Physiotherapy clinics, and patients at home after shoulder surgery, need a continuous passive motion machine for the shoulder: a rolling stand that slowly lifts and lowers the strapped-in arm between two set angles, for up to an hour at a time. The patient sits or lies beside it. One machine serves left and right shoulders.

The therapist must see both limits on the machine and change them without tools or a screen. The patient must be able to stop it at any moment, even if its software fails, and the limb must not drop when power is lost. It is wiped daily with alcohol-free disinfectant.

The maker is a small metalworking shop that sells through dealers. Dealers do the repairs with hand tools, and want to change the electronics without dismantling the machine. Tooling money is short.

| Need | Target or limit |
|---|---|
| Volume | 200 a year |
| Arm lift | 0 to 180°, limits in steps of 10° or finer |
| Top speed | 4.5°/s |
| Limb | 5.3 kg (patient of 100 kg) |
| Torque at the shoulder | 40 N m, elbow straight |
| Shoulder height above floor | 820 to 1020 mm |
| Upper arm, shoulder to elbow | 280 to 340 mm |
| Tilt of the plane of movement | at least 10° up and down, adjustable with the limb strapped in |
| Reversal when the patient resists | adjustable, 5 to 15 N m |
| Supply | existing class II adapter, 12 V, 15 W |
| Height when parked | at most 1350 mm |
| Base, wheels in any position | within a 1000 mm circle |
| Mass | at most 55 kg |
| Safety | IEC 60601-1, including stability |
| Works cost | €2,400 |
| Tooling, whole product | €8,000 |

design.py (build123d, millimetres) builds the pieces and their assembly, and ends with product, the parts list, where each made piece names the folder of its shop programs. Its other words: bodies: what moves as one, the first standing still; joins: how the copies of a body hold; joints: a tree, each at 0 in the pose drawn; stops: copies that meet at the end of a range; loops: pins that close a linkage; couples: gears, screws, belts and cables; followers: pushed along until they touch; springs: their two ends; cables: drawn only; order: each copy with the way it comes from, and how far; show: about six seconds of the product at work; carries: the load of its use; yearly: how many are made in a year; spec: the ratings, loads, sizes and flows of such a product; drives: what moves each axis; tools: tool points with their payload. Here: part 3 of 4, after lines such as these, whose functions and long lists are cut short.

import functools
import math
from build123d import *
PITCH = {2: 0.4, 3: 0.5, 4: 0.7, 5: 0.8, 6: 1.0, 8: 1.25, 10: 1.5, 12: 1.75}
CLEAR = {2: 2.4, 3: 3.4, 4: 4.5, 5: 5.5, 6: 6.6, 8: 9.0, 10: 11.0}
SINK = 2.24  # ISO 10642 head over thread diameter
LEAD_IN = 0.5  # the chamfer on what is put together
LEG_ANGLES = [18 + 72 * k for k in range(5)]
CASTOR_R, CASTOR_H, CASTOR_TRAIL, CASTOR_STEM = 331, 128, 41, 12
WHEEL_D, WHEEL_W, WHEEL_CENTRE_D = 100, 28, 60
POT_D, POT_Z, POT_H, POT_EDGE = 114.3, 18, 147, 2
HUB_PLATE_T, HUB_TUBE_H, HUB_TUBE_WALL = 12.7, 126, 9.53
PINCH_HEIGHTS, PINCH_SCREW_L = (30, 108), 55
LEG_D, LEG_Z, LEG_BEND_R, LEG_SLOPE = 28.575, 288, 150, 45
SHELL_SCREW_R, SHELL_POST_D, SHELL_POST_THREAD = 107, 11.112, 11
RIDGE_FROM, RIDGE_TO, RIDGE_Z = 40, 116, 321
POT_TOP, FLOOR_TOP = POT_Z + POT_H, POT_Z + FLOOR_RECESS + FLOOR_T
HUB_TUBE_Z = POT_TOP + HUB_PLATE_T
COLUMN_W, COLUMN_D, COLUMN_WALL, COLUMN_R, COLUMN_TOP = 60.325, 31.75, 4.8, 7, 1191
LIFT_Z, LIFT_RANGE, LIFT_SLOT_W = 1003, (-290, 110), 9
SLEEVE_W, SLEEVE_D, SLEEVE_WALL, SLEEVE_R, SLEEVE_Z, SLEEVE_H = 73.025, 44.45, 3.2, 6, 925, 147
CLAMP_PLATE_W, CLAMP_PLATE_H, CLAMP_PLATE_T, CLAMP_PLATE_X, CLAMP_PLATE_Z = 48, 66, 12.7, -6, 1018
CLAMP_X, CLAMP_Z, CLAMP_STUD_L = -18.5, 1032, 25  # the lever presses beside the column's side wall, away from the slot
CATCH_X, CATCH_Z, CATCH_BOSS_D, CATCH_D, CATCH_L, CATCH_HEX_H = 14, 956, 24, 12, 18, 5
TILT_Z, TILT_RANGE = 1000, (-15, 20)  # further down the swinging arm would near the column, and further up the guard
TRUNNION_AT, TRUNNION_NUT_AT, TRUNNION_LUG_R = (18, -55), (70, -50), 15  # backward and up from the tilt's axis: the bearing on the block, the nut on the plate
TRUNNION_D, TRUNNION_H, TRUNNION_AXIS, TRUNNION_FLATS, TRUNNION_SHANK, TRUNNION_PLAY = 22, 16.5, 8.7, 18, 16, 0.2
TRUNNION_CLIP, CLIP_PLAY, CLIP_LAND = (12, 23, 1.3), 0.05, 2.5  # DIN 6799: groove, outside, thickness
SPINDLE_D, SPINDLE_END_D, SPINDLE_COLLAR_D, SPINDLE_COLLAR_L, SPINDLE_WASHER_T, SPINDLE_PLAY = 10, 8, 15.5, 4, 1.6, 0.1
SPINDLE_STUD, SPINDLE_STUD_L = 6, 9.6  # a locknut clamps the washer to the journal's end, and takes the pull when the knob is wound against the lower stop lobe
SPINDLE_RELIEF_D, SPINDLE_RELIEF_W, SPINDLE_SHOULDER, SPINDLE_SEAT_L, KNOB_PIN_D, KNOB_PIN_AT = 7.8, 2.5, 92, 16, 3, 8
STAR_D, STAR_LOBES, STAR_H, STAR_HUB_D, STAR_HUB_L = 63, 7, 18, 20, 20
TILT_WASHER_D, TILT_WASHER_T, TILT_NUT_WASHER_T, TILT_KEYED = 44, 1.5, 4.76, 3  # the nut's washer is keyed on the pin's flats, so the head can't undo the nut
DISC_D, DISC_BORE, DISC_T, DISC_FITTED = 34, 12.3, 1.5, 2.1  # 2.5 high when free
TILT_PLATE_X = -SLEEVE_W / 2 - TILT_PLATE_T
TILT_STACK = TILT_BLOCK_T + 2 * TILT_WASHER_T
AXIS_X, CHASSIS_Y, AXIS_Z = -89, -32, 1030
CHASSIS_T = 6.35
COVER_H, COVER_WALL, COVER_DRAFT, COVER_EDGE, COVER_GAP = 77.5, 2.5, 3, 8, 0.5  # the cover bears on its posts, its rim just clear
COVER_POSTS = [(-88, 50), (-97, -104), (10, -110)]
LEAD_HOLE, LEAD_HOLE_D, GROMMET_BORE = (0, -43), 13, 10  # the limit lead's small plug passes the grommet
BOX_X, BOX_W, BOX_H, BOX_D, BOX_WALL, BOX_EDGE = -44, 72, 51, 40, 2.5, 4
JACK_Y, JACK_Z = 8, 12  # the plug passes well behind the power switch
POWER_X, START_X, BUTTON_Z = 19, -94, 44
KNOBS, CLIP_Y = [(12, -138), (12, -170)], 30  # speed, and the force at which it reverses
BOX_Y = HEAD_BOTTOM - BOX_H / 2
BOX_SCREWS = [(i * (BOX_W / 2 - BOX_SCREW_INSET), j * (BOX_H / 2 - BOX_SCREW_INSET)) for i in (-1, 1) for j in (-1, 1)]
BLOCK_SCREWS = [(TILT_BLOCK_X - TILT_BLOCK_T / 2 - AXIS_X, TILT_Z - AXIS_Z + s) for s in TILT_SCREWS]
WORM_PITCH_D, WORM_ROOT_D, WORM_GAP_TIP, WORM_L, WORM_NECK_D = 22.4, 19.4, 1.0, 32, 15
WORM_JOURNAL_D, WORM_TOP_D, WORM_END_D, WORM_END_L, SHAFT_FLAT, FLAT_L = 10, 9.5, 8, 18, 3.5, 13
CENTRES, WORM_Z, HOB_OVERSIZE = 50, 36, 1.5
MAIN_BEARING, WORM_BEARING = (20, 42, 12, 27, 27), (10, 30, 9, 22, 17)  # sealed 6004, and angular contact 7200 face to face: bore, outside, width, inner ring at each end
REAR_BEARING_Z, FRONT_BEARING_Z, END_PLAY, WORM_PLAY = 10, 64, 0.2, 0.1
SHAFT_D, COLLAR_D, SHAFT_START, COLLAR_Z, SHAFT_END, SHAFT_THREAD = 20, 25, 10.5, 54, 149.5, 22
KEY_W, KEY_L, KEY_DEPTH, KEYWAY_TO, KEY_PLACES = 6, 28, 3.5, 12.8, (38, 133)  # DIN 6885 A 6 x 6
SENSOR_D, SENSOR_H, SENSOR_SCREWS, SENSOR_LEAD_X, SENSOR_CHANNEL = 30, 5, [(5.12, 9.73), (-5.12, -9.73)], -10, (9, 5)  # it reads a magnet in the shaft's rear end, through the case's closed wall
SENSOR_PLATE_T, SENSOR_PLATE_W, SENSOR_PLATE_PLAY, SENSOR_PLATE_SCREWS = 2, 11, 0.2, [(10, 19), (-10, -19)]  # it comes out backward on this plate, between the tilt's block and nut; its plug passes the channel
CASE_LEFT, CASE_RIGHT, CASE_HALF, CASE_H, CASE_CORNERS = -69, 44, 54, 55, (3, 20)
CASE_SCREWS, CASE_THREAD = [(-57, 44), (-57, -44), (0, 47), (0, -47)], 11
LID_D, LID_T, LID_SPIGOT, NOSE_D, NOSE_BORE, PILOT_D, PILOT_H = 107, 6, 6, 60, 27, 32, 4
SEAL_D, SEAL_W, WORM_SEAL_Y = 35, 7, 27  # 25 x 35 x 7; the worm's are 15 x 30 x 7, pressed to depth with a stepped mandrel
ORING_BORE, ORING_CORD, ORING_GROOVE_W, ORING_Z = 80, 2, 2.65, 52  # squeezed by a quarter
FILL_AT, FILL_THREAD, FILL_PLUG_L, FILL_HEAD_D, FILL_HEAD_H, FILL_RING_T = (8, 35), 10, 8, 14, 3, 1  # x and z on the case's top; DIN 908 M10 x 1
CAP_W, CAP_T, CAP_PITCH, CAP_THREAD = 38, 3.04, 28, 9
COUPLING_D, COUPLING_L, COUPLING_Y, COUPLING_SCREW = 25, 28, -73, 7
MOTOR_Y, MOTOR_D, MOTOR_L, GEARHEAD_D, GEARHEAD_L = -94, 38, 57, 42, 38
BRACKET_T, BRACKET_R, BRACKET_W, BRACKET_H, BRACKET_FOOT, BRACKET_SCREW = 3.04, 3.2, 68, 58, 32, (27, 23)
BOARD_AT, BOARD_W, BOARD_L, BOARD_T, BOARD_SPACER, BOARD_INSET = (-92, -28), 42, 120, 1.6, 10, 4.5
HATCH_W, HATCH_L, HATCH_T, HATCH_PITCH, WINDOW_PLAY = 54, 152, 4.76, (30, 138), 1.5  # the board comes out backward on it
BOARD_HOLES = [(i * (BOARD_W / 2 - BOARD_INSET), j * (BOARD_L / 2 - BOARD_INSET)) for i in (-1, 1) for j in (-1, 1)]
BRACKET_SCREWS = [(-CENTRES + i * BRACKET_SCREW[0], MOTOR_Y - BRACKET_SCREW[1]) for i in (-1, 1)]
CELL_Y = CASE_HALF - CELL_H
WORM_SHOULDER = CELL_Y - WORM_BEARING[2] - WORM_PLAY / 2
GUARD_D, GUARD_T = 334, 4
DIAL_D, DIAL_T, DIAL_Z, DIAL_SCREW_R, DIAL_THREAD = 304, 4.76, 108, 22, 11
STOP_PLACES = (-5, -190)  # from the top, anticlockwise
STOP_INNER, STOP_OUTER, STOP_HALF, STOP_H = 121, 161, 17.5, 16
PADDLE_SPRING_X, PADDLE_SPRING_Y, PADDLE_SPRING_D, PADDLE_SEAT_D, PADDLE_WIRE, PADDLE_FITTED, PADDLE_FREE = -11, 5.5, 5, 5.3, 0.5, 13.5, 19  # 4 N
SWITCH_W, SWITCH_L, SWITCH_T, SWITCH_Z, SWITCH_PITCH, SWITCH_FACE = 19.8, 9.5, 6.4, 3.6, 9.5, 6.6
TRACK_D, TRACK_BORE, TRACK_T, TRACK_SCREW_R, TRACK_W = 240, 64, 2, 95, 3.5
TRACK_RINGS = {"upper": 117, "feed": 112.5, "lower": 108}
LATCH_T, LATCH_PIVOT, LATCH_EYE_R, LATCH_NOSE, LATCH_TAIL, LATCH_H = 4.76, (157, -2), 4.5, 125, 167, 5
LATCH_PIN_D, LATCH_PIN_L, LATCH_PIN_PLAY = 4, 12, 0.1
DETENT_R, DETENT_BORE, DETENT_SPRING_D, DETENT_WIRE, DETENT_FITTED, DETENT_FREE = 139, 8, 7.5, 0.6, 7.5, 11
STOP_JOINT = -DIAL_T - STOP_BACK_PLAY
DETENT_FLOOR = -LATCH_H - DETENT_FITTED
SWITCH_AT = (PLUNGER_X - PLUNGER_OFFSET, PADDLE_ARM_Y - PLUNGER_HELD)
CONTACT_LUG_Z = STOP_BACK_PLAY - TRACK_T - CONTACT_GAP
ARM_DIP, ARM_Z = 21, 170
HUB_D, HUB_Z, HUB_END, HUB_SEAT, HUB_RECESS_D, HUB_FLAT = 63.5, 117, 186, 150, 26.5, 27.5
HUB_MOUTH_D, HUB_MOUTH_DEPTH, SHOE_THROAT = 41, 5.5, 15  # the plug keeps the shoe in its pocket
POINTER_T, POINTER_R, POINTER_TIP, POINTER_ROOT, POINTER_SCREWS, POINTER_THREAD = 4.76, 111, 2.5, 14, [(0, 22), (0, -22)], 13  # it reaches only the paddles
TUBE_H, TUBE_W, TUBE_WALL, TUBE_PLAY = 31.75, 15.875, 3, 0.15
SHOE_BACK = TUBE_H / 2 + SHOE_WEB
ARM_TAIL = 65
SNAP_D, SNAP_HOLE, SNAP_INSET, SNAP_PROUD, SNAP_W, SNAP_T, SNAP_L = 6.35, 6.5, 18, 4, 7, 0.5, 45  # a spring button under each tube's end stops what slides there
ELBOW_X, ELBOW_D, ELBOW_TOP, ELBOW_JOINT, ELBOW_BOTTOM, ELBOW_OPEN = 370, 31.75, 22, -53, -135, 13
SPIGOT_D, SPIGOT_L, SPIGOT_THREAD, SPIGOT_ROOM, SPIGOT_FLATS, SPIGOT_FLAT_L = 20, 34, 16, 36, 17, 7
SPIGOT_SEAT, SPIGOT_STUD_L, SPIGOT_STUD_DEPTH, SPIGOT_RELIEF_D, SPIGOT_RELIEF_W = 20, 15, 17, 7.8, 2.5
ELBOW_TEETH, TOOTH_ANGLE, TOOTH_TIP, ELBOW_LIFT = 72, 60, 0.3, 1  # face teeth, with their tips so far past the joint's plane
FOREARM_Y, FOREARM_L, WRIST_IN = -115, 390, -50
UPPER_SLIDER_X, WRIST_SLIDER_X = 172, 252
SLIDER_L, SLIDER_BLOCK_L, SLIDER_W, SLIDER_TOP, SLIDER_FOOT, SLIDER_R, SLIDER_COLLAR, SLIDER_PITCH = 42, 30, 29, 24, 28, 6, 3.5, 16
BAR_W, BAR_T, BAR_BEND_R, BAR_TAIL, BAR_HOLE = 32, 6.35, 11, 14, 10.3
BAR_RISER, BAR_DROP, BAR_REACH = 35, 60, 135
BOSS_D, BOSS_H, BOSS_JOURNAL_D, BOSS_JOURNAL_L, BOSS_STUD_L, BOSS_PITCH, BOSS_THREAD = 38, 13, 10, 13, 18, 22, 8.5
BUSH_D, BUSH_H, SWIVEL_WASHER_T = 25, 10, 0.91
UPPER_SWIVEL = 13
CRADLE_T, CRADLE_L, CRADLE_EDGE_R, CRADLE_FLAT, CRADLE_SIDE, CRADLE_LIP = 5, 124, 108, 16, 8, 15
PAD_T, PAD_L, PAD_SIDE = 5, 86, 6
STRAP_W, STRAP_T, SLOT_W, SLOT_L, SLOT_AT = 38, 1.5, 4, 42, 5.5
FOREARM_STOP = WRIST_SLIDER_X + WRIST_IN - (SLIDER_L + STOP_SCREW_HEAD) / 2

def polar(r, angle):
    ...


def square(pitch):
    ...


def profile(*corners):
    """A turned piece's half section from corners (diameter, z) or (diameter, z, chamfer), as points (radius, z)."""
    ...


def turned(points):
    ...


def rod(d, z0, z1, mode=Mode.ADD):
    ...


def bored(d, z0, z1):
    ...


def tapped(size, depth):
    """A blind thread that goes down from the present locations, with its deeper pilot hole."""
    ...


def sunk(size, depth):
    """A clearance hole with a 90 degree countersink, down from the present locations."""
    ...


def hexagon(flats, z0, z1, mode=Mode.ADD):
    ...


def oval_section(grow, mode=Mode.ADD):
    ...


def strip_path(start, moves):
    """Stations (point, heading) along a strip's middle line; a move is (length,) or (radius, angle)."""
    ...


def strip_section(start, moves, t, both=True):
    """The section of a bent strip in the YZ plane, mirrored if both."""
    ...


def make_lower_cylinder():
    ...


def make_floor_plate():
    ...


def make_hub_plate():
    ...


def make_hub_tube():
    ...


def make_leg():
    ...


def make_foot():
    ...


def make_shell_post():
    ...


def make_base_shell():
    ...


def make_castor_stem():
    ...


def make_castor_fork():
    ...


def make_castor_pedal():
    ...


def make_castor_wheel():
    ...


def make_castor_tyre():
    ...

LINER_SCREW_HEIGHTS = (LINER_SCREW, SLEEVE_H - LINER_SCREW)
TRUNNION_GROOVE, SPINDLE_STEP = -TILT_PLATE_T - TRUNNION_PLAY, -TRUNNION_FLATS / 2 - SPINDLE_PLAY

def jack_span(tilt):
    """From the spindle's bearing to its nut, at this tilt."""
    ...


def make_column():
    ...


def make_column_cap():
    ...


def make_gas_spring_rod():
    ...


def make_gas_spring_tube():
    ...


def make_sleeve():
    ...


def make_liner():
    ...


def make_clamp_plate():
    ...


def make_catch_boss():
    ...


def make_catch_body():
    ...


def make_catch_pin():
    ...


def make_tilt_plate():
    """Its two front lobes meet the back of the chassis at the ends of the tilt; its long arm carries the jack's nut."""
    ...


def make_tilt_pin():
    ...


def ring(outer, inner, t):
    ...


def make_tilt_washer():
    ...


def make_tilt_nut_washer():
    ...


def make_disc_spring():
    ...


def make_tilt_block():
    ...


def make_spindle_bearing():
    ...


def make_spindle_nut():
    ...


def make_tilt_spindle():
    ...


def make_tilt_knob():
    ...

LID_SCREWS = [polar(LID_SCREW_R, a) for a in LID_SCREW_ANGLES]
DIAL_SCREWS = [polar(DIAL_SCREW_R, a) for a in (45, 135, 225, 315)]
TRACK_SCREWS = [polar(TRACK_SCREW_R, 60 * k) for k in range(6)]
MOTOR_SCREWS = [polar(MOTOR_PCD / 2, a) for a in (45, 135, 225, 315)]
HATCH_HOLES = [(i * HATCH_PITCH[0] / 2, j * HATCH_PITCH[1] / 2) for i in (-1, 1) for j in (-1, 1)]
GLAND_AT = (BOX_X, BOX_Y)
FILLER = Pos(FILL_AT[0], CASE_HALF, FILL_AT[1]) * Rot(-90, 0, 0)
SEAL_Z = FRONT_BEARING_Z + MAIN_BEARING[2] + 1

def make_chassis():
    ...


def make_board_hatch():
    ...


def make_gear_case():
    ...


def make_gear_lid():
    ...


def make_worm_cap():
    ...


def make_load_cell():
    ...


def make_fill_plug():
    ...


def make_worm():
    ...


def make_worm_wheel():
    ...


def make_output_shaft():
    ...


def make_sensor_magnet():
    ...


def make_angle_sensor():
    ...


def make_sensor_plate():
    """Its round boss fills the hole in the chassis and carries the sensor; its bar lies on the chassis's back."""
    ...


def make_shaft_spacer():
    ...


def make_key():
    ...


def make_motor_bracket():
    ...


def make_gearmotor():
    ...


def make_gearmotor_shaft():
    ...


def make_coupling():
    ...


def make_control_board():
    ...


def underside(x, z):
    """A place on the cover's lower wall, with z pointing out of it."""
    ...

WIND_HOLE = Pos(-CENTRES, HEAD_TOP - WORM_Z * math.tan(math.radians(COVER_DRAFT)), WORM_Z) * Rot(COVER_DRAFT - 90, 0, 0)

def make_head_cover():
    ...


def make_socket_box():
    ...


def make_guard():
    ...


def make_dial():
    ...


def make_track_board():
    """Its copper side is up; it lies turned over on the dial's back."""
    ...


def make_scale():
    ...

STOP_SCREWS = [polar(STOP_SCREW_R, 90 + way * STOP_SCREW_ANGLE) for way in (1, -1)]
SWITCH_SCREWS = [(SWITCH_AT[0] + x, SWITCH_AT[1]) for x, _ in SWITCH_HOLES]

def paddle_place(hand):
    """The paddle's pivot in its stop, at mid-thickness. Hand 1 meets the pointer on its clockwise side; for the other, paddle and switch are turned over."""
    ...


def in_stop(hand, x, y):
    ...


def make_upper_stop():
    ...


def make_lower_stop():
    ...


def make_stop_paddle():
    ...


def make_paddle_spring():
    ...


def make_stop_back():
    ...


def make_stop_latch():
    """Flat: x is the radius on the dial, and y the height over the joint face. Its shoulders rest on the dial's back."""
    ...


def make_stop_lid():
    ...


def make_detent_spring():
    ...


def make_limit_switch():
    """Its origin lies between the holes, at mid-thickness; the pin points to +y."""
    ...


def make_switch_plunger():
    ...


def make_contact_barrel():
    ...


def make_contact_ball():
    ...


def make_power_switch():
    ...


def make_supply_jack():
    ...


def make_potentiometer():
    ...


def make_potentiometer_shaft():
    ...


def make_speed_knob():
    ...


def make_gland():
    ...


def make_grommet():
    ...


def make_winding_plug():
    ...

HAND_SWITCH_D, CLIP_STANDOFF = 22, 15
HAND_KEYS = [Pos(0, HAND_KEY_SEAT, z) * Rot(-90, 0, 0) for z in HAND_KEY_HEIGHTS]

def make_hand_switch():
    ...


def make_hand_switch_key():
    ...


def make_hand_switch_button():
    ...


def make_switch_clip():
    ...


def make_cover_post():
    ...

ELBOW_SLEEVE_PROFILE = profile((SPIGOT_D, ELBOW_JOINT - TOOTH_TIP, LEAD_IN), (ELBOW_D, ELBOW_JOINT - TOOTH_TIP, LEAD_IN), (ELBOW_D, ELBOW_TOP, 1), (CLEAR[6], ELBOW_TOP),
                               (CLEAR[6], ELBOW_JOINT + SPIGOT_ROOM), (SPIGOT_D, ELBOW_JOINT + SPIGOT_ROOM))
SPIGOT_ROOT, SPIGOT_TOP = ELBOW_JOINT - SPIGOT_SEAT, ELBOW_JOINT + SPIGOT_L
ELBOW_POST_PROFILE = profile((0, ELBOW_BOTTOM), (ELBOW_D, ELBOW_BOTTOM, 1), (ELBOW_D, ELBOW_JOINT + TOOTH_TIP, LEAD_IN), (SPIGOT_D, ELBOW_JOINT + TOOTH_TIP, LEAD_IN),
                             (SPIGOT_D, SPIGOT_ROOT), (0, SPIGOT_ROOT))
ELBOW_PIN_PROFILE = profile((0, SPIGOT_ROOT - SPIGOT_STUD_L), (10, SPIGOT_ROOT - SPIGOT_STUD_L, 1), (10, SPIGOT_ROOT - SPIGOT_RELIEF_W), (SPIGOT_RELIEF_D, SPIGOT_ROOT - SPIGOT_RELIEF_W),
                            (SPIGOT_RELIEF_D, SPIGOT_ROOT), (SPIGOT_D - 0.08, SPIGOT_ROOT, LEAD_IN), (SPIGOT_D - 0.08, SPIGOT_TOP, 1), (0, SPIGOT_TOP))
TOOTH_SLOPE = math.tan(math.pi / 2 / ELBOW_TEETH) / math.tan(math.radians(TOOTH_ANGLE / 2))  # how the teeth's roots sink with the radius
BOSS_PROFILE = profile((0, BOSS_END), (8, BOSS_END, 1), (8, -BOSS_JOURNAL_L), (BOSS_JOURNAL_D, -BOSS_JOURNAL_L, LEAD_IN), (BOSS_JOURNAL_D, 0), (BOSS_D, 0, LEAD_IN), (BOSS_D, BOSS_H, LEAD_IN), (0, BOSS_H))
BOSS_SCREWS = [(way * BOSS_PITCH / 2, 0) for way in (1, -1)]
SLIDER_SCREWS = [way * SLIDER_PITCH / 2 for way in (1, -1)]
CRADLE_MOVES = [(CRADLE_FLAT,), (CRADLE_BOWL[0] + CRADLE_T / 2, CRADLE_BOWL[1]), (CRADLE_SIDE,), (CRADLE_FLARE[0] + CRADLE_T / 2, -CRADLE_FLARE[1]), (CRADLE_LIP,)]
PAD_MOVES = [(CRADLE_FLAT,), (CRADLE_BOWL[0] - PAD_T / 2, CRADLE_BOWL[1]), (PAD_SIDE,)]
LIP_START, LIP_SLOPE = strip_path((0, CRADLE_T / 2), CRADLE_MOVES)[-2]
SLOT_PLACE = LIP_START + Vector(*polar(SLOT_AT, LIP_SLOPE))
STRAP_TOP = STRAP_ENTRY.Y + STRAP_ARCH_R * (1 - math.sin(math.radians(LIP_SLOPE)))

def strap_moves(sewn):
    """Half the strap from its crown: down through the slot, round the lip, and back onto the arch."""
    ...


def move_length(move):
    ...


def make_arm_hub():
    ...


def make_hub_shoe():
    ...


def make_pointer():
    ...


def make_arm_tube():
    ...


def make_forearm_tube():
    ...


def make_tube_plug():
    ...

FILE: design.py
SNAP_SEAT = (TUBE_H - TUBE_W) / 2 + math.sqrt((TUBE_W / 2 - TUBE_WALL) ** 2 - (SNAP_W / 2) ** 2) + 0.2  # its legs press into the tube's two crowns


def make_snap_button():
    """A V spring that lies along -x in the tube, with its button on -y."""
    with BuildPart() as snap:
        with BuildSketch() as vee:
            for inset, mode in ((0, Mode.ADD), (SNAP_T, Mode.SUBTRACT)):
                leg = [(SNAP_D / 2 + 1, SNAP_SEAT - inset), (-SNAP_D / 2 - 1, SNAP_SEAT - inset), (-SNAP_L, 2.5 - inset)]
                Polygon(*leg, *[(x, -y) for x, y in reversed(leg)], align=None, mode=mode)
                with Locations((-SNAP_L, 0)):
                    Circle(2.5 - inset, mode=mode)
        extrude(vee.sketch, SNAP_W / 2, both=True)
        with Locations((0, -SNAP_SEAT)):
            with Locations(Rot(90, 0, 0)):
                Cylinder(SNAP_D / 2, TUBE_H / 2 + SNAP_PROUD - SNAP_SEAT, align=(Align.CENTER, Align.CENTER, Align.MIN))
        fillet(snap.faces().sort_by(Axis.Y)[0].edges(), 1.5)
    return snap.part


def make_hub_plug():
    with BuildPart() as plug:
        skirt, rib, end = HUB_MOUTH_D - 0.4, HUB_MOUTH_D + 0.4, 0.2 - HUB_MOUTH_DEPTH
        turned(profile((0, 0), (skirt - 2.6, 0), (skirt - 2.6, end), (skirt - 1, end), (rib, end + 2), (rib, end + 3), (skirt, end + 3), (skirt, 0), (skirt + 5, 0), (skirt + 2, 1.5), (0, 1.5)))
    return plug.part


def face_tooth_gap():
    """One V groove of the elbow's face teeth along +x, down from the joint's plane; its root runs toward the axis."""
    frames = []
    for r in (SPIGOT_D / 2 - 0.5, ELBOW_D / 2 + 0.5):
        root, top = -r * TOOTH_SLOPE, TOOTH_TIP + 0.02
        half = (top - root) * math.tan(math.radians(TOOTH_ANGLE / 2))
        with BuildSketch(Plane.YZ.offset(r)) as frame:
            Polygon((0, root), (half, top), (-half, top), align=None)
        frames.append(frame.sketch)
    with BuildPart() as gap:
        loft(frames, ruled=True)
    return gap.part


def make_elbow_sleeve():
    gap = Pos(0, 0, ELBOW_JOINT) * Rot(180, 0, 0) * face_tooth_gap()
    with BuildPart() as sleeve:
        turned(ELBOW_SLEEVE_PROFILE)
        with PolarLocations(0, ELBOW_TEETH):
            add(gap, mode=Mode.SUBTRACT)
    return sleeve.part


def make_elbow_post():
    gap = Pos(0, 0, ELBOW_JOINT) * face_tooth_gap()
    with BuildPart() as post:
        turned(ELBOW_POST_PROFILE)
        with Locations((0, 0, SPIGOT_ROOT)):
            tapped(10, SPIGOT_STUD_DEPTH)
        with PolarLocations(0, ELBOW_TEETH):
            add(gap, mode=Mode.SUBTRACT)
    return post.part


def make_elbow_pin():
    with BuildPart() as pin:
        turned(ELBOW_PIN_PROFILE)
        with Locations((0, 0, SPIGOT_TOP)):
            tapped(6, SPIGOT_THREAD)
            with PolarLocations(SPIGOT_FLATS / 2, 2, 90):
                Box(SPIGOT_D, SPIGOT_D, SPIGOT_FLAT_L, align=(Align.MIN, Align.CENTER, Align.MAX), mode=Mode.SUBTRACT)
    return pin.part


def make_slider():
    with BuildPart() as slider:
        with BuildSketch(Plane.YZ):
            with Locations(((SLIDER_TOP - SLIDER_FOOT) / 2, 0)):
                RectangleRounded(SLIDER_TOP + SLIDER_FOOT, SLIDER_W, SLIDER_R)
        extrude(amount=SLIDER_BLOCK_L / 2, both=True)
        with BuildSketch(Plane.YZ):
            oval_section(SLIDER_COLLAR)
        extrude(amount=SLIDER_L / 2, both=True)
        with BuildSketch(Plane.YZ):
            oval_section(TUBE_PLAY)
        extrude(amount=SLIDER_L, both=True, mode=Mode.SUBTRACT)
        with Locations(Rot(-90, 0, 0)):
            bored(6, 0, SLIDER_TOP)
            with Locations(*[(x, 0) for x in SLIDER_SCREWS]):
                bored(5, 0, -SLIDER_FOOT)
    return slider.part


def bar_holes(far_z):
    with Locations(*[(x, 0) for x in SLIDER_SCREWS]):
        bored(CLEAR[5], -BAR_T, 0)
    with Locations((0, BAR_REACH)):
        bored(BAR_HOLE, far_z - BAR_T, far_z)


def round_bar_end(far_z):
    with Locations((0, BAR_REACH)):
        rod(BAR_W, far_z - BAR_T, far_z)


BAR_BEND = BAR_BEND_R + BAR_T / 2
UPPER_BAR_MOVES = [(BAR_TAIL + BAR_RISER - BAR_BEND,), (BAR_BEND, -90), (BAR_DROP - 2 * BAR_BEND,), (BAR_BEND, 90), (BAR_REACH - BAR_RISER - BAR_BEND,)]


def make_upper_bar():
    side = strip_section((-BAR_TAIL, -BAR_T / 2), UPPER_BAR_MOVES, BAR_T, both=False)
    with BuildPart() as bar:
        extrude(side, BAR_W / 2, both=True)
        round_bar_end(-BAR_DROP)
        bar_holes(-BAR_DROP)
    return bar.part


def make_wrist_bar():
    with BuildPart() as bar:
        with BuildSketch() as plan:
            with Locations((0, -BAR_TAIL)):
                Rectangle(BAR_W, BAR_TAIL + BAR_REACH, align=(Align.CENTER, Align.MIN))
            fillet(plan.vertices().group_by(Axis.Y)[0], 3)
        extrude(amount=-BAR_T)
        round_bar_end(0)
        bar_holes(0)
    return bar.part


def make_cradle_boss():
    with BuildPart() as boss:
        turned(BOSS_PROFILE)
        with Locations(*[(x, y, BOSS_H) for x, y in BOSS_SCREWS]):
            tapped(4, BOSS_THREAD)
    return boss.part


def make_swivel_washer():
    return ring(BAR_W, BAR_HOLE, SWIVEL_WASHER_T)


def make_friction_bush():
    return ring(BUSH_D, BAR_HOLE, BUSH_H)


def cradle_half_length(run):
    """The blank is barrel-shaped: its half length at so far from the middle."""
    return CRADLE_L / 2 - CRADLE_EDGE_R + math.sqrt(CRADLE_EDGE_R**2 - run**2)


def make_cradle():
    with BuildPart() as cradle:
        for k, move in enumerate(CRADLE_MOVES):  # the blank's outline, carried round each straight and bend
            frames = []
            for step in range(7):
                moves = CRADLE_MOVES[:k] + [(*move[:-1], move[-1] * step / 6)]
                at, heading = strip_path((0, CRADLE_T / 2), moves)[-1]
                with BuildSketch(Plane((0, at.X, at.Y), (1, 0, 0), (0, *polar(1, heading))), mode=Mode.PRIVATE) as frame:
                    Rectangle(2 * cradle_half_length(sum(map(move_length, moves))), CRADLE_T)
                frames.append(frame.sketch)
            loft(frames)
        with BuildSketch(Pos(0, SLOT_PLACE.X, SLOT_PLACE.Y) * Rot(LIP_SLOPE, 0, 0)):
            SlotOverall(SLOT_L, SLOT_W)
        extrude(amount=CRADLE_T, both=True, mode=Mode.SUBTRACT)
        mirror(about=Plane.XZ)
        with Locations(*[(x, y, CRADLE_T) for x, y in BOSS_SCREWS]):
            sunk(4, CRADLE_T)
    return cradle.part


def make_pad():
    section = strip_section((0, CRADLE_T + PAD_T / 2), PAD_MOVES, PAD_T)
    with BuildPart() as pad:
        extrude(section, PAD_L / 2, both=True)
    return pad.part


def make_strap():
    """Hook-and-loop webbing, 434 long: sewn round one slot; the other end goes through the second and hooks onto the back, by 55 on an arm of 120."""
    sewn, hooked = [strip_section((0, STRAP_TOP), strap_moves(end), STRAP_T, both=False) for end in (True, False)]
    with BuildPart() as strap:
        extrude(sewn, STRAP_W / 2, both=True)
        extrude(mirror(hooked, Plane.XZ, mode=Mode.PRIVATE), STRAP_W / 2, both=True)
    return strap.part


# ================================================================ standard parts
def clamp_lever(size, stud, reach):
    """An adjustable hand lever: the stud's tip at the origin, the handle along +x."""
    d, high = 2 * size + 1.5, 0.45 * reach
    with BuildPart() as lever:
        turned(profile((0, 0), (size, 0, LEAD_IN), (size, stud), (d - 3, stud), (d - 3, stud + 3), (d, stud + 3), (d - 1, stud + high, 1.5), (0, stud + high)))
        frames = []
        for along, rise, wide, deep in ((0, 0.74, 0.8, 0.72), (0.3, 0.92, 0.72, 0.55), (0.65, 1.05, 0.7, 0.42), (1, 1.05, 0.74, 0.4)):
            with BuildSketch(Plane.YZ.offset(along * reach)) as frame:
                with Locations((0, stud + rise * high)):
                    RectangleRounded(wide * d, deep * d, 0.18 * d)
            frames.append(frame.sketch)
        loft(frames)
        fillet(lever.faces().sort_by(Axis.X)[-1].edges(), 0.12 * d)
        turned(profile((0, stud + high), (0.55 * d, stud + high), (0.55 * d, stud + high + 2.5, 0.8), (0, stud + high + 2.5)))  # the button that frees the handle
    return lever.part


CAM_R, CAM_THROW, CAM_SEAT, CAM_STUD_L, CAM_OPEN = 7.5, 0.75, 3.25, 50, 120  # open, it lets the forearm down 1.1
CAM_PIVOT_Z = CAM_SEAT + CAM_R + CAM_THROW


def make_cam_seat():
    with BuildPart() as seat:
        turned(profile((6.2, 0), (15, 0), (14, CAM_SEAT), (6.2, CAM_SEAT)))
    return seat.part


def make_cam_stud():
    with BuildPart() as stud:
        rod(6, -CAM_STUD_L, CAM_PIVOT_Z)
        with Locations(Pos(0, 0, CAM_PIVOT_Z) * Rot(90, 0, 0)):
            rod(8, -7.5, 7.5)
    return stud.part


def make_cam_handle():
    with BuildPart() as handle:
        with BuildSketch(Plane.XZ):
            with Locations((0, -CAM_THROW)):
                Circle(CAM_R)
        extrude(amount=7, both=True)
        with BuildSketch(Plane.XZ):
            with BuildLine():
                top = Spline((2, 2), (15, 3.2), (30, 2), (45, -2.5), (60, -9.5))
                under = Spline((4, -5), (15, -2), (29, -1.8), (44, -5.5), (58.8, -12))
                Line(top @ 0, under @ 0)
                Line(top @ 1, under @ 1)
            make_face()
        extrude(amount=5, both=True)
        with Locations(Rot(90, 0, 0)):
            bored(8.1, -7, 7)
        with Locations((-2.5, 0, -0.5)):
            Box(13, 6.2, 17, mode=Mode.SUBTRACT)
    return handle.part


def screw(size, length, head_d, head_h, top_d, key):
    with BuildPart() as bolt:
        turned(profile((0, -length), (size, -length, min(0.6, 0.12 * size)), (size, 0), (head_d, 0), (head_d, head_h * (0.9 if top_d > 0.8 * head_d else 0.3)),
                       (head_d * 0.4 + top_d * 0.6, head_h * (0.96 if top_d > 0.8 * head_d else 0.8)), (top_d, head_h), (0, head_h)))
        hexagon(key, head_h * 0.45, head_h, Mode.SUBTRACT)
    return bolt.part


def cap_screw(size, length):  # ISO 4762
    head, key = {3: (5.5, 2.5), 4: (7, 3), 5: (8.5, 4), 6: (10, 5), 8: (13, 6), 10: (16, 8)}[size]
    return screw(size, length, head, size, head - 0.18 * size, key)


def button_screw(size, length):  # ISO 7380
    return screw(size, length, 1.9 * size, 0.55 * size, 0.8 * size, {3: 2, 4: 2.5, 5: 3}[size])


def pan_screw(size, length):  # ISO 7045, and the self-tapping screw
    head, high = {2: (4, 1.6), 2.9: (5.5, 2.4), 3: (5.6, 2.4)}[size]
    return screw(size, length, head, high, 0.6 * head, 0.5 * size)


def sunk_screw(size, length):  # ISO 10642
    with BuildPart() as bolt:
        turned(profile((0, -length), (size, -length, 0.1 * size), (size, -(SINK - 1) * size / 2), (SINK * size, 0), (0, 0)))
        hexagon({4: 2.5, 5: 3, 6: 4}[size], -0.44 * size, 0, Mode.SUBTRACT)
    return bolt.part


def hex_screw(size, length, flats, high):  # ISO 4017
    with BuildPart() as bolt:
        turned(profile((0, -length), (size, -length, 0.6), (size, 0), (0, 0)))
        hexagon(flats, 0, high)
    return bolt.part


def set_screw(size, length):  # ISO 4026
    with BuildPart() as grub:
        turned(profile((0, -length), (size, -length, 0.12 * size), (size, 0), (0, 0)))
        hexagon(size / 2, -size / 2, 0, Mode.SUBTRACT)
    return grub.part


def nut(size, flats, high, collar=0.0):  # ISO 4032 and 4035, or ISO 7040 with its collar
    with BuildPart() as body:
        hexagon(flats, 0, high)
        if collar:
            rod(flats - 1, high, high + collar)
        bored(size, 0, high + collar)
    return body.part


def dowel(d, length):  # ISO 2338
    with BuildPart() as pin:
        turned(profile((0, 0), (d, 0, 0.1 * d), (d, length, 0.1 * d), (0, length)))
    return pin.part


def inner_ring(bearing):
    with BuildPart() as race:
        turned(profile((bearing[0], 0, 0.3), (bearing[3], 0), (bearing[4], bearing[2]), (bearing[0], bearing[2], 0.3)))
    return race.part


def outer_ring(bearing):
    with BuildPart() as race:
        turned(profile((bearing[3] + 0.1, 0), (bearing[1], 0, 0.3), (bearing[1], bearing[2], 0.3), (bearing[4] + 0.1, bearing[2])))
    return race.part


def lip_seal(shaft, outer):
    """Its open side is at z = 0, toward the grease."""
    with BuildPart() as seal:
        turned(profile((outer, 0), (outer, SEAL_W, LEAD_IN), (shaft + 1, SEAL_W), (shaft, 2), (shaft + 2.5, 1), (shaft + 3.5, SEAL_W - 1.5), (outer - 3, SEAL_W - 1.5), (outer - 3, 0)))
    return seal.part


def o_ring(bore, cord):
    with BuildPart() as seal:
        Torus((bore + cord) / 2, cord / 2)
    return seal.part


def e_clip(groove, outer, t):  # DIN 6799
    with BuildPart() as clip:
        rod(outer, 0, t)
        bored(groove, 0, t)
        Box(outer, 0.85 * groove, t, align=(Align.MIN, Align.CENTER, Align.MIN), mode=Mode.SUBTRACT)
    return clip.part


# ================================================================ where things stand
FLIP = Rot(180, 0, 0)
LEGS = [Rot(0, 0, angle) for angle in LEG_ANGLES]
CASTORS = [Pos(*polar(CASTOR_R, angle)) for angle in LEG_ANGLES]
AXLE = Pos(CASTOR_TRAIL, 0, WHEEL_D / 2) * Rot(90, 0, 0)
PINCHES = [Pos(0, 0, HUB_TUBE_Z + z) * Rot(90, 0, 0) for z in PINCH_HEIGHTS]
BACKWARD = Rot(90, 0, 0) * Rot(0, 180, 0)  # z toward +y, y up
SIDEWAYS = Location(Plane.YZ)  # z toward +x, y up
TILT_PLATE = Pos(TILT_PLATE_X, 0, TILT_Z) * SIDEWAYS
TILT_PIN = TILT_PLATE * FLIP
JACK_SLOPE = Rot(0, 0, math.degrees(math.atan2(jack_span(0).Y, jack_span(0).X)))
TRUNNIONS = [TILT_PLATE * Pos(*TRUNNION_AT, -2 * TRUNNION_AXIS) * JACK_SLOPE, TILT_PLATE * Pos(*TRUNNION_NUT_AT) * JACK_SLOPE * FLIP]
SPINDLE = TRUNNIONS[0] * Pos(0, 0, TRUNNION_AXIS) * Rot(0, 90, 0)
TILT_KNOB = SPINDLE * Pos(0, 0, SPINDLE_SHOULDER)
COLUMN_LEVER = Pos(CLAMP_X, COLUMN_D / 2, CLAMP_Z) * BACKWARD * Rot(0, 0, 90)
CATCH = Pos(CATCH_X, SLEEVE_D / 2 + CLAMP_PLATE_T, CATCH_Z) * BACKWARD
HEAD = Pos(AXIS_X, CHASSIS_Y, AXIS_Z) * Rot(90, 0, 0)
REAR = HEAD * Pos(0, 0, -CHASSIS_T)
WORM_LINE = HEAD * Pos(-CENTRES, 0, WORM_Z) * Rot(-90, 0, 0)

WORM = WORM_LINE * Rot(0, 0, 180)
WORM_ENDS = [WORM_LINE, WORM_LINE * FLIP]
MOTOR = WORM_LINE * Pos(0, 0, MOTOR_Y)
HATCH = REAR * Pos(*BOARD_AT)
BOARD = HATCH * Pos(0, 0, BOARD_SPACER)
BOX = HEAD * Pos(BOX_X, BOX_Y)
JACK = BOX * Pos(BOX_W / 2, JACK_Y, JACK_Z) * Rot(0, 90, 0)
BUTTONS = POWER, START = [HEAD * underside(x, BUTTON_Z) for x in (POWER_X, START_X)]
POTS = [HEAD * Pos(*at) * FLIP for at in KNOBS]
CLIP = HATCH * Pos(0, CLIP_Y, -HATCH_T) * FLIP
HAND_SWITCH = CLIP * Pos(0, 0, CLIP_STANDOFF) * Rot(90, 0, 0)
DIAL = HEAD * Pos(0, 0, DIAL_Z)
STOPS = [DIAL * Rot(0, 0, angle) for angle in STOP_PLACES]
TRACK = DIAL * Pos(0, 0, -DIAL_T) * Rot(0, 180, 0)
STOP_NAMES, HANDS = ("upper", "lower"), (1, -1)
PADDLES = [stop * paddle_place(hand) for stop, hand in zip(STOPS, HANDS)]
SWITCHES = [place * Pos(*SWITCH_AT) for place in PADDLES]
POST_ENDS = [stop * Pos(*in_stop(hand, 0, 0), SWITCH_Z) * FLIP for stop, hand in zip(STOPS, HANDS)]
CONTACTS = [stop * Pos(0, TRACK_RINGS[ring], STOP_JOINT + CONTACT_LUG_Z) for stop, name in zip(STOPS, STOP_NAMES) for ring in ("feed", name)]
LATCHES = [stop * Pos(0, 0, STOP_JOINT) * SIDEWAYS for stop in STOPS]
SHAFT = HEAD * Rot(0, 0, -ARM_DIP)
ARM = SHAFT * Pos(0, 0, ARM_Z)
UPRIGHT = Rot(-90, 0, 0)  # z along the arm's tangent
ELBOW = ARM * Pos(ELBOW_X, 0) * UPRIGHT
ARM_TUBE = ARM * Pos(ELBOW_X, 0) * Rot(0, 180, 0)
FOREARM = ARM * Pos(ELBOW_X, FOREARM_Y) * Rot(0, ELBOW_OPEN - 90, 0)
TUBE_ENDS = [ARM_TUBE * Pos(ELBOW_X + ARM_TAIL, 0), FOREARM * Pos(FOREARM_L, 0)]
SLIDERS = [ARM * Pos(UPPER_SLIDER_X, 0), FOREARM * Pos(WRIST_SLIDER_X, 0) * Rot(0, 0, 180)]
BARS = [slider * Pos(0, -SLIDER_FOOT) * UPRIGHT * Rot(0, 0, 180) for slider in SLIDERS]
SWIVELS = [BARS[0] * Pos(0, BAR_REACH, -BAR_DROP) * Rot(0, 0, -UPPER_SWIVEL), BARS[1] * Pos(0, BAR_REACH, -BAR_T) * FLIP]
CRADLES = [swivel * Pos(0, 0, SWIVEL_WASHER_T + BOSS_H) for swivel in SWIVELS]
HUB_LEVER = ARM * Pos(0, SHOE_BACK) * UPRIGHT
ARM_LEVERS = [place * Pos(0, TUBE_H / 2) * UPRIGHT * Rot(0, 0, turn) for place, turn in zip(SLIDERS, (0, 30))]
CAM = ELBOW * Pos(0, 0, ELBOW_TOP) * Rot(0, 0, 180)
CAM_PIVOT = CAM * Pos(0, 0, CAM_PIVOT_Z)

if __name__ == "__main__":
    leg, foot, shell_post, hub_plate, liner, key = make_leg(), make_foot(), make_shell_post(), make_hub_plate(), make_liner(), make_key()
    stem, fork, pedal, wheel, tyre = make_castor_stem(), make_castor_fork(), make_castor_pedal(), make_castor_wheel(), make_castor_tyre()
    worm_cap, cover_post, stop_back, stop_lid = make_worm_cap(), make_cover_post(), make_stop_back(), make_stop_lid()
    switch, plunger, latch, spring, snap = make_limit_switch(), make_switch_plunger(), make_stop_latch(), make_detent_spring(), make_snap_button()
    slider, boss, cradle, pad, strap, plug = make_slider(), make_cradle_boss(), make_cradle(), make_pad(), make_strap(), make_tube_plug()
    arm_lever = clamp_lever(6, 10, 46)
    main_bearings = [Pos(0, 0, z) for z in (REAR_BEARING_Z, FRONT_BEARING_Z)]
    worm_bearings = [end * Pos(0, 0, WORM_SHOULDER) for end in WORM_ENDS]
    assembly = Compound(children=[
        Pos(0, 0, HUB_TUBE_Z) * make_hub_tube(),  # Hub tube-1
        *[Pos(0, 0, z) * hub_plate for z in (POT_TOP, HUB_TUBE_Z + HUB_TUBE_H)],  # Hub plate
        *[place * Pos(POT_D / 2, 0, LEG_Z) * leg for place in LEGS],  # Leg
        *[place * Pos(CASTOR_R, 0, CASTOR_H) * foot for place in LEGS],  # Foot
        *[place * Pos(SHELL_SCREW_R, 0, LEG_Z + LEG_D / 2) * shell_post for place in LEGS],  # Shell post
        Pos(0, 0, POT_Z) * make_lower_cylinder(),  # Lower cylinder-1
        Pos(0, 0, FLOOR_TOP) * make_floor_plate(),  # Floor plate-1
        *[place * stem for place in CASTORS],  # Castor stem
        *[place * fork for place in CASTORS],  # Castor fork
        *[place * pedal for place in CASTORS],  # Castor pedal
        *[place * AXLE * wheel for place in CASTORS],  # Castor wheel
        *[place * AXLE * tyre for place in CASTORS],  # Castor tyre
        Pos(0, 0, 0) * make_base_shell(),  # Base shell-1
        *[place * Pos(SHELL_SCREW_R, 0, RIDGE_Z) * button_screw(5, 12) for place in LEGS],  # Shell screw
        Pos(0, 0, FLOOR_TOP) * make_column(),  # Column-1
        *[place * Pos(0, 0, COLUMN_D / 2 + PINCH_SCREW_L) * hex_screw(8, PINCH_SCREW_L, 13, 5.3) for place in PINCHES],  # Pinch screw
        *[place * Pos(0, 0, POT_D / 2) * nut(8, 13, 6.8) for place in PINCHES],  # Pinch nut
        Pos(0, 0, COLUMN_TOP) * make_column_cap(),  # Column cap-1
        Pos(0, 0, FLOOR_TOP) * make_gas_spring_rod(),  # Gas spring rod-1
        Pos(0, 0, LIFT_Z) * make_gas_spring_tube(),  # Gas spring tube-1
        Pos(0, 0, SLEEVE_Z) * make_sleeve(),  # Sleeve-1
        *[place * liner for place in (Pos(0, 0, SLEEVE_Z), Pos(0, 0, SLEEVE_Z + SLEEVE_H) * Rot(0, 180, 0))],  # Liner
        *[Pos(0, SLEEVE_D / 2, SLEEVE_Z + z) * BACKWARD * cap_screw(3, 5) for z in LINER_SCREW_HEIGHTS],  # Liner screw
        Pos(CLAMP_PLATE_X, SLEEVE_D / 2, CLAMP_PLATE_Z) * BACKWARD * make_clamp_plate(),  # Clamp plate-1
        Pos(0, SLEEVE_D / 2 + CLAMP_PLATE_T, LIFT_Z) * BACKWARD * hex_screw(8, 45, 13, 5.3),  # Lift pin-1
        COLUMN_LEVER * clamp_lever(10, CLAMP_STUD_L, 65),  # Column lever-1
        CATCH * Pos(0, 0, -CLAMP_PLATE_T) * make_catch_boss(),  # Catch boss-1
        CATCH * make_catch_body(),  # Catch body-1
        CATCH * make_catch_pin(),  # Catch pin-1
        TILT_PLATE * make_tilt_plate(),  # Tilt plate-1
        TILT_PIN * make_tilt_pin(),  # Tilt pin-1
        *[TILT_PIN * Pos(0, 0, z) * make_tilt_washer() for z in (0, TILT_STACK - TILT_WASHER_T)],  # Tilt washer
        TILT_PIN * Pos(0, 0, TILT_STACK) * make_tilt_nut_washer(),  # Tilt nut washer-1
        TILT_PIN * Pos(0, 0, TILT_STACK + TILT_NUT_WASHER_T) * make_disc_spring(),  # Disc spring-1
        TILT_PIN * Pos(0, 0, TILT_STACK + TILT_NUT_WASHER_T + DISC_FITTED) * nut(12, 18, 10.8, 3.6),  # Tilt nut-1
        TILT_PLATE * Pos(0, 0, -TILT_WASHER_T) * make_tilt_block(),  # Tilt block-1
        TRUNNIONS[0] * make_spindle_bearing(),  # Spindle bearing-1
        TRUNNIONS[1] * make_spindle_nut(),  # Spindle nut-1
        *[place * Pos(0, 0, TRUNNION_GROOVE - TRUNNION_CLIP[2]) * e_clip(*TRUNNION_CLIP) for place in TRUNNIONS],  # Trunnion clip
        SPINDLE * make_tilt_spindle(),  # Tilt spindle-1
        SPINDLE * Pos(0, 0, SPINDLE_STEP - SPINDLE_WASHER_T) * ring(12, 6.4, SPINDLE_WASHER_T),  # Spindle washer-1
        SPINDLE * Pos(0, 0, SPINDLE_STEP - SPINDLE_WASHER_T) * FLIP * nut(SPINDLE_STUD, 10, 5.2, 1.8),  # Spindle locknut-1
        TILT_KNOB * make_tilt_knob(),  # Tilt knob-1
        TILT_KNOB * Pos(-STAR_HUB_D / 2, 0, KNOB_PIN_AT) * Rot(0, 90, 0) * dowel(KNOB_PIN_D, STAR_HUB_D),  # Knob pin-1
        HEAD * make_chassis(),  # Chassis-1
        *[HEAD * Pos(x, y) * sunk_screw(6, 20) for x, y in BLOCK_SCREWS],  # Block screw
        HEAD * make_gear_case(),  # Gear case-1
        *[REAR * Pos(x, y) * FLIP * cap_screw(6, 16) for x, y in CASE_SCREWS],  # Case screw
        HEAD * make_angle_sensor(),  # Angle sensor-1
        HEAD * make_sensor_plate(),  # Sensor plate-1
        *[REAR * Pos(x, y, -SENSOR_PLATE_T) * FLIP * button_screw(3, 12) for x, y in SENSOR_SCREWS],  # Sensor screw
        *[REAR * Pos(x, y, -SENSOR_PLATE_T) * FLIP * button_screw(3, 6) for x, y in SENSOR_PLATE_SCREWS],  # Sensor plate screw
        HEAD * make_gear_lid(),  # Gear lid-1
        *[HEAD * Pos(x, y, CASE_H + LID_T) * cap_screw(5, 16) for x, y in LID_SCREWS],  # Lid screw
        *[HEAD * place * outer_ring(MAIN_BEARING) for place in main_bearings],  # Main bearing outer ring
        *[SHAFT * place * inner_ring(MAIN_BEARING) for place in main_bearings],  # Main bearing inner ring
        HEAD * Pos(0, 0, SEAL_Z) * lip_seal(COLLAR_D, SEAL_D),  # Lip seal-1
        HEAD * Pos(0, 0, ORING_Z) * o_ring(ORING_BORE, ORING_CORD),  # Lid O-ring-1
        HEAD * FILLER * ring(FILL_HEAD_D, FILL_THREAD + 0.2, FILL_RING_T),  # Fill ring-1
        HEAD * FILLER * Pos(0, 0, FILL_RING_T) * make_fill_plug(),  # Fill plug-1
        SHAFT * make_output_shaft(),  # Output shaft-1
        *[SHAFT * Pos(SHAFT_D / 2 - KEY_DEPTH, 0, z) * key for z in KEY_PLACES],  # Key
        SHAFT * make_worm_wheel(),  # Worm wheel-1
        SHAFT * Pos(0, 0, SHAFT_START) * FLIP * make_sensor_magnet(),  # Sensor magnet-1
        SHAFT * make_shaft_spacer(),  # Shaft spacer-1
        WORM * make_worm(),  # Worm-1
        *[end * Pos(0, 0, WORM_SEAL_Y) * lip_seal(WORM_NECK_D, WORM_BEARING[1]) for end in WORM_ENDS],  # Worm seal
        *[place * outer_ring(WORM_BEARING) for place in worm_bearings],  # Worm bearing outer ring
        *[place * inner_ring(WORM_BEARING) for place in worm_bearings],  # Worm bearing inner ring
        *[end * Pos(0, 0, CELL_Y) * make_load_cell() for end in WORM_ENDS],  # Load cell
        *[end * Pos(0, 0, CASE_HALF) * worm_cap for end in WORM_ENDS],  # Worm cap
        *[end * Pos(x, y, CASE_HALF + CAP_T) * cap_screw(4, 10) for end in WORM_ENDS for x, y in square(CAP_PITCH)],  # Cap screw
        WORM * Pos(0, 0, COUPLING_Y) * make_coupling(),  # Coupling-1
        *[WORM * Pos(0, SHAFT_FLAT + 8, COUPLING_Y + way * COUPLING_SCREW) * UPRIGHT * set_screw(4, 8) for way in (1, -1)],  # Coupling screw
        MOTOR * make_gearmotor(),  # Gearmotor-1
        WORM * Pos(0, 0, MOTOR_Y) * make_gearmotor_shaft(),  # Gearmotor shaft-1
        HEAD * Pos(-CENTRES, MOTOR_Y) * make_motor_bracket(),  # Motor bracket-1
        *[MOTOR * Pos(x, y, BRACKET_T) * cap_screw(4, 10) for x, y in MOTOR_SCREWS],  # Motor screw
        *[HEAD * Pos(x, y, BRACKET_T) * ring(10, 5.3, 1) for x, y in BRACKET_SCREWS],  # Bracket washer
        *[HEAD * Pos(x, y, BRACKET_T + 1) * cap_screw(5, 10) for x, y in BRACKET_SCREWS],  # Bracket screw
        BOARD * make_control_board(),  # Control board-1
        HATCH * make_board_hatch(),  # Board hatch-1
        *[HATCH * Pos(x, y, -HATCH_T) * FLIP * button_screw(4, 10) for x, y in HATCH_HOLES],  # Hatch screw
        *[HATCH * Pos(x, y) * ring(6, 3.2, BOARD_SPACER) for x, y in BOARD_HOLES],  # Board spacer
        *[BOARD * Pos(x, y, BOARD_T) * pan_screw(3, 16) for x, y in BOARD_HOLES],  # Board screw
        *[place * make_potentiometer() for place in POTS],  # Potentiometer
        *[place * make_potentiometer_shaft() for place in POTS],  # Potentiometer shaft
        POTS[0] * make_speed_knob(),  # Speed knob-1
        POTS[1] * make_speed_knob(),  # Force knob-1
        *[place * Pos(0, 0, CHASSIS_T) * nut(10, 16, 5) for place in POTS],  # Potentiometer nut
        BOX * make_socket_box(),  # Socket box-1
        *[BOX * Pos(x, y, -CHASSIS_T) * FLIP * pan_screw(2.9, 16) for x, y in BOX_SCREWS],  # Box screw
        JACK * make_supply_jack(),  # Supply jack-1
        JACK * Pos(0, 0, -BOX_WALL) * FLIP * nut(8, 13, 4),  # Jack nut-1
        REAR * Pos(*GLAND_AT) * FLIP * make_gland(),  # Cable gland-1
        CLIP * make_switch_clip(),  # Switch clip-1
        CLIP * Pos(0, 0, 0.8) * button_screw(4, 5),  # Clip screw-1
        HAND_SWITCH * make_hand_switch(),  # Hand switch-1
        HAND_SWITCH * make_hand_switch_button(),  # Hand switch button-1
        *[HAND_SWITCH * place * make_hand_switch_key() for place in HAND_KEYS],  # Hand switch key
        *[HEAD * Pos(x, y) * cover_post for x, y in COVER_POSTS],  # Cover post
        HEAD * make_head_cover(),  # Head cover-1
        HEAD * WIND_HOLE * make_winding_plug(),  # Winding plug-1
        POWER * make_power_switch(),  # Power switch-1
        START * make_power_switch(),  # Start button-1
        *[place * Pos(0, 0, -COVER_WALL) * FLIP * nut(12, 14, 2.5) for place in BUTTONS],  # Power switch nut
        HEAD * Pos(0, 0, COVER_H) * make_guard(),  # Guard-1
        *[HEAD * Pos(x, y, COVER_H + GUARD_T) * button_screw(4, 16) for x, y in COVER_POSTS],  # Guard screw
        HEAD * Pos(*LEAD_HOLE, COVER_H) * make_grommet(),  # Grommet-1
        DIAL * make_dial(),  # Dial-1
        *[DIAL * Pos(x, y) * button_screw(5, 12) for x, y in DIAL_SCREWS],  # Dial screw
        DIAL * make_scale(),  # Scale-1
        TRACK * make_track_board(),  # Track board-1
        *[TRACK * Pos(x, y, TRACK_T) * pan_screw(3, 6) for x, y in TRACK_SCREWS],  # Track screw
        STOPS[0] * make_upper_stop(),  # Upper stop-1
        STOPS[1] * make_lower_stop(),  # Lower stop-1
        *[stop * Pos(0, 0, STOP_JOINT) * stop_back for stop in STOPS],  # Stop back
        *[stop * Pos(0, 0, STOP_H) * stop_lid for stop in STOPS],  # Stop lid
        *[stop * Pos(x, y, STOP_H) * button_screw(4, 30) for stop in STOPS for x, y in STOP_SCREWS],  # Stop screw
        *[place * latch for place in LATCHES],  # Stop latch
        *[place * Pos(*LATCH_PIVOT, -LATCH_PIN_L / 2) * dowel(LATCH_PIN_D, LATCH_PIN_L) for place in LATCHES],  # Latch pin
        *[stop * Pos(0, DETENT_R, STOP_JOINT + DETENT_FLOOR) * spring for stop in STOPS],  # Detent spring
        *[place * switch for place in SWITCHES],  # Limit switch
        *[place * plunger for place in SWITCHES],  # Switch plunger
        *[stop * Pos(*in_stop(hand, *at), SWITCH_Z) * FLIP * pan_screw(2, 12) for stop, hand in zip(STOPS, HANDS) for at in SWITCH_SCREWS],  # Switch screw
        *[place * make_stop_paddle() for place in PADDLES],  # Stop paddle
        *[place * Pos(PADDLE_SPRING_X, PADDLE_SPRING_Y) * UPRIGHT * make_paddle_spring() for place in PADDLES],  # Paddle spring
        *[place * ring(9, 3.2, 0.8) for place in POST_ENDS],  # Paddle washer
        *[place * Pos(0, 0, 0.8) * button_screw(3, 10) for place in POST_ENDS],  # Paddle screw
        *[place * make_contact_barrel() for place in CONTACTS],  # Contact barrel
        *[place * make_contact_ball() for place in CONTACTS],  # Contact ball
        SHAFT * make_arm_hub(),  # Arm hub-1
        SHAFT * Pos(0, 0, HUB_Z) * make_pointer(),  # Pointer-1
        *[SHAFT * Pos(x, y, HUB_Z - POINTER_T) * FLIP * sunk_screw(5, 16) for x, y in POINTER_SCREWS],  # Pointer screw
        SHAFT * Pos(0, 0, HUB_SEAT) * ring(24, 8.4, 2),  # Hub washer-1
        SHAFT * Pos(0, 0, HUB_SEAT + 2) * cap_screw(8, 20),  # Hub screw-1
        SHAFT * Pos(0, 0, HUB_END) * make_hub_plug(),  # Hub plug-1
        ARM * make_hub_shoe(),  # Hub shoe-1
        HUB_LEVER * clamp_lever(6, 10, 44),  # Hub lever-1
        *[place * arm_lever for place in ARM_LEVERS],  # Arm lever
        ARM_TUBE * make_arm_tube(),  # Arm tube-1
        ELBOW * make_elbow_sleeve(),  # Elbow sleeve-1
        ELBOW * Rot(0, 0, 180 / ELBOW_TEETH) * make_elbow_post(),  # Elbow post-1
        ELBOW * make_elbow_pin(),  # Elbow pin-1
        CAM * make_cam_seat(),  # Cam seat-1
        CAM * make_cam_stud(),  # Cam stud-1
        CAM_PIVOT * make_cam_handle(),  # Cam handle-1
        FOREARM * make_forearm_tube(),  # Forearm tube-1
        *[end * plug for end in TUBE_ENDS],  # Tube plug
        *[end * Pos(-SNAP_INSET, 0) * snap for end in TUBE_ENDS],  # Snap button
        FOREARM * Pos(FOREARM_STOP, 0, -TUBE_W / 2) * FLIP * cap_screw(3, 5),  # Slide stop screw-1
        *[place * slider for place in SLIDERS],  # Slider
        BARS[0] * make_upper_bar(),  # Upper bar-1
        BARS[1] * make_wrist_bar(),  # Wrist bar-1
        *[bar * Pos(x, 0, -BAR_T) * FLIP * cap_screw(5, 16) for bar in BARS for x in SLIDER_SCREWS],  # Bar screw
        *[place * make_swivel_washer() for place in SWIVELS],  # Swivel washer
        *[place * Pos(0, 0, SWIVEL_WASHER_T) * boss for place in SWIVELS],  # Cradle boss
        *[place * Pos(0, 0, -BAR_T) * FLIP * make_friction_bush() for place in SWIVELS],  # Friction bush
        *[place * Pos(0, 0, -BAR_T - BUSH_H) * FLIP * ring(24, 8.4, 2) for place in SWIVELS],  # Bush washer
        *[place * Pos(0, 0, -BAR_T - BUSH_H - 2) * FLIP * nut(8, 13, 6.8, 2.4) for place in SWIVELS],  # Swivel nut
        *[place * cradle for place in CRADLES],  # Cradle
        *[place * Pos(x, y, CRADLE_T) * sunk_screw(4, 12) for place in CRADLES for x, y in BOSS_SCREWS],  # Cradle screw
        *[place * pad for place in CRADLES],  # Pad
        *[place * strap for place in CRADLES],  # Strap
    ])

# ================================================================ the product
STEEL, BAR_STEEL, ALLOY, BRASS = "mild steel S235", "structural steel S355", "aluminium 6061-T6", "brass C360"
GREY, FRAME_GREY, BLACK = "#b4b7b8 paint", "#9b9c99 paint", "#1c1c1f anodised aluminium"
CASTOR = "braked swivel castor 100 mm, stem M12x20"
GAS_SPRING = "gas spring 21/10, stroke 500, 140 N, stud M8 and eye"
PLUNGER = "indexing plunger M12x1.5x18 with pull knob, pin 6, stroke 6, without rest position"
GEARMOTOR = "brushed DC motor 12 V 14 W with 42 mm planetary gearhead 100:1, 47 rpm, 2 Nm, back-drive torque 0.3 Nm"
THRUST_BEARING = "sealed angular contact ball bearing 7200, 10x30x9"
POTENTIOMETER = "potentiometer 10k, knurled shaft 6, bush M10x0.75"
MICROSWITCH = "subminiature limit microswitch with pin plunger, 0.5 N, gold changeover contact, 30 V 0.1 A"
CONTACT = "spring contact with a rolling ball, gold, 3x7, stroke 1.5, 0.8 N, 30 V 1 A"
PENDANT = "patient hand switch 30 V 3 A: stop normally closed; start, up and down normally open; with coiled cord"
CAM_LEVER = "cam clamping lever M6x50"


def made(name, material, finish, **more):
    return {name: {"folder": name.lower().replace(" ", "_"), "material": material, "finish": finish, **more}}


def thread(male, d, start, end, pitch=None):
    return {"male": male, "d": d, "pitch": pitch or PITCH[d], "from": list(start), "to": list(end)}


def bought(name, finish, material, grams, *threads):
    return {"bought": name, "finish": finish, "material": material, "grams": grams, **({"threads": list(threads)} if threads else {})}


def copies(name, *numbers):
    return [f"{name}-{n}" for n in numbers]


def every(name, count):
    return copies(name, *range(1, count + 1))


def ones(*names):
    return [f"{name}-1" for name in names]


def point(place, x=0.0, y=0.0, z=0.0):
    return [round(v, 3) for v in (place * Pos(x, y, z)).position]


def way(place, x=0.0, y=0.0, z=1.0):
    return [round(v, 6) for v in ((place * Pos(x, y, z)).position - place.position).normalized()]


def joint(name, kind, on, moves, place, axis=(0, 0, 1), **more):
    return {"name": name, "type": kind, "on": on, "moves": moves, "at": point(place), "axis": way(place, *axis), **more}


def put(what, toward=None, travel=30, **more):
    return {"put": [what] if isinstance(what, str) else what, **({"from": toward, "travel": travel} if toward else {}), **more}


STANDARD = {
    "Shell screw": "ISO7380 M5x12", "Pinch screw": "ISO4017 M8x55", "Pinch nut": "ISO4032 M8", "Liner screw": "ISO4762 M3x5",
    "Lift pin": "ISO4017 M8x45", "Tilt nut": "ISO7040 M12", "Block screw": "ISO10642 M6x20", "Case screw": "ISO4762 M6x16", "Sensor screw": "ISO7380 M3x12", "Sensor plate screw": "ISO7380 M3x6",
    "Lid screw": "ISO4762 M5x16", "Main bearing outer ring": "BEARING 6004", "Main bearing inner ring": "BEARING 6004",
    "Cap screw": "ISO4762 M4x10", "Coupling screw": "ISO4026 M4x8",
    "Motor screw": "ISO4762 M4x10", "Bracket screw": "ISO4762 M5x10", "Bracket washer": "ISO7089 M5",
    "Board screw": "ISO7045 M3x16", "Potentiometer nut": "ISO4035 M10x0.75", "Box screw": "TAPPING 2.9x16",
    "Supply jack": "JACK 5.5x2.1", "Jack nut": "ISO4035 M8x1", "Cable gland": "GLAND M12", "Clip screw": "ISO7380 M4x5", "Hatch screw": "ISO7380 M4x10", "Guard screw": "ISO7380 M4x16",
    "Dial screw": "ISO7380 M5x12", "Stop screw": "ISO7380 M4x30", "Latch pin": "ISO2338 4x12", "Switch screw": "ISO7045 M2x12", "Pointer screw": "ISO10642 M5x16",
    "Trunnion clip": "DIN6799 12", "Spindle locknut": "ISO7040 M6", "Spindle washer": "ISO7089 M6", "Knob pin": "ISO2338 3x20", "Lid O-ring": "ORING 80x2",
    "Track screw": "ISO7045 M3x6", "Paddle screw": "ISO7380 M3x10",
    "Hub screw": "ISO4762 M8x20", "Slide stop screw": "ISO4762 M3x5", "Bar screw": "ISO4762 M5x16", "Swivel nut": "ISO7040 M8", "Cradle screw": "ISO10642 M4x12",
}
PIN_THREADS = [thread(True, 10, (0, 0, SPIGOT_ROOT - SPIGOT_RELIEF_W), (0, 0, SPIGOT_ROOT - SPIGOT_STUD_L))]
PIECES = {
    **made("Hub tube", STEEL, FRAME_GREY), **made("Hub plate", STEEL, FRAME_GREY), **made("Leg", STEEL, FRAME_GREY), **made("Foot", STEEL, FRAME_GREY),
    **made("Shell post", STEEL, FRAME_GREY), **made("Lower cylinder", STEEL, FRAME_GREY), **made("Floor plate", STEEL, FRAME_GREY),
    **made("Base shell", "ABS", "black plastic"), **made("Column", STEEL, "zinc steel"),
    **made("Sleeve", STEEL, GREY), **made("Liner", "acetal (POM)", "light grey plastic"), **made("Clamp plate", STEEL, GREY), **made("Catch boss", STEEL, GREY), **made("Tilt plate", STEEL, GREY),
    **made("Tilt pin", STEEL, GREY), **made("Tilt washer", "acetal (POM)", "white plastic"), **made("Tilt block", ALLOY, "aluminium"),
    **made("Chassis", ALLOY, "aluminium"), **made("Sensor plate", ALLOY, "aluminium"), **made("Gear case", ALLOY, "aluminium"), **made("Gear lid", ALLOY, "aluminium"), **made("Worm cap", STEEL, "zinc steel"),
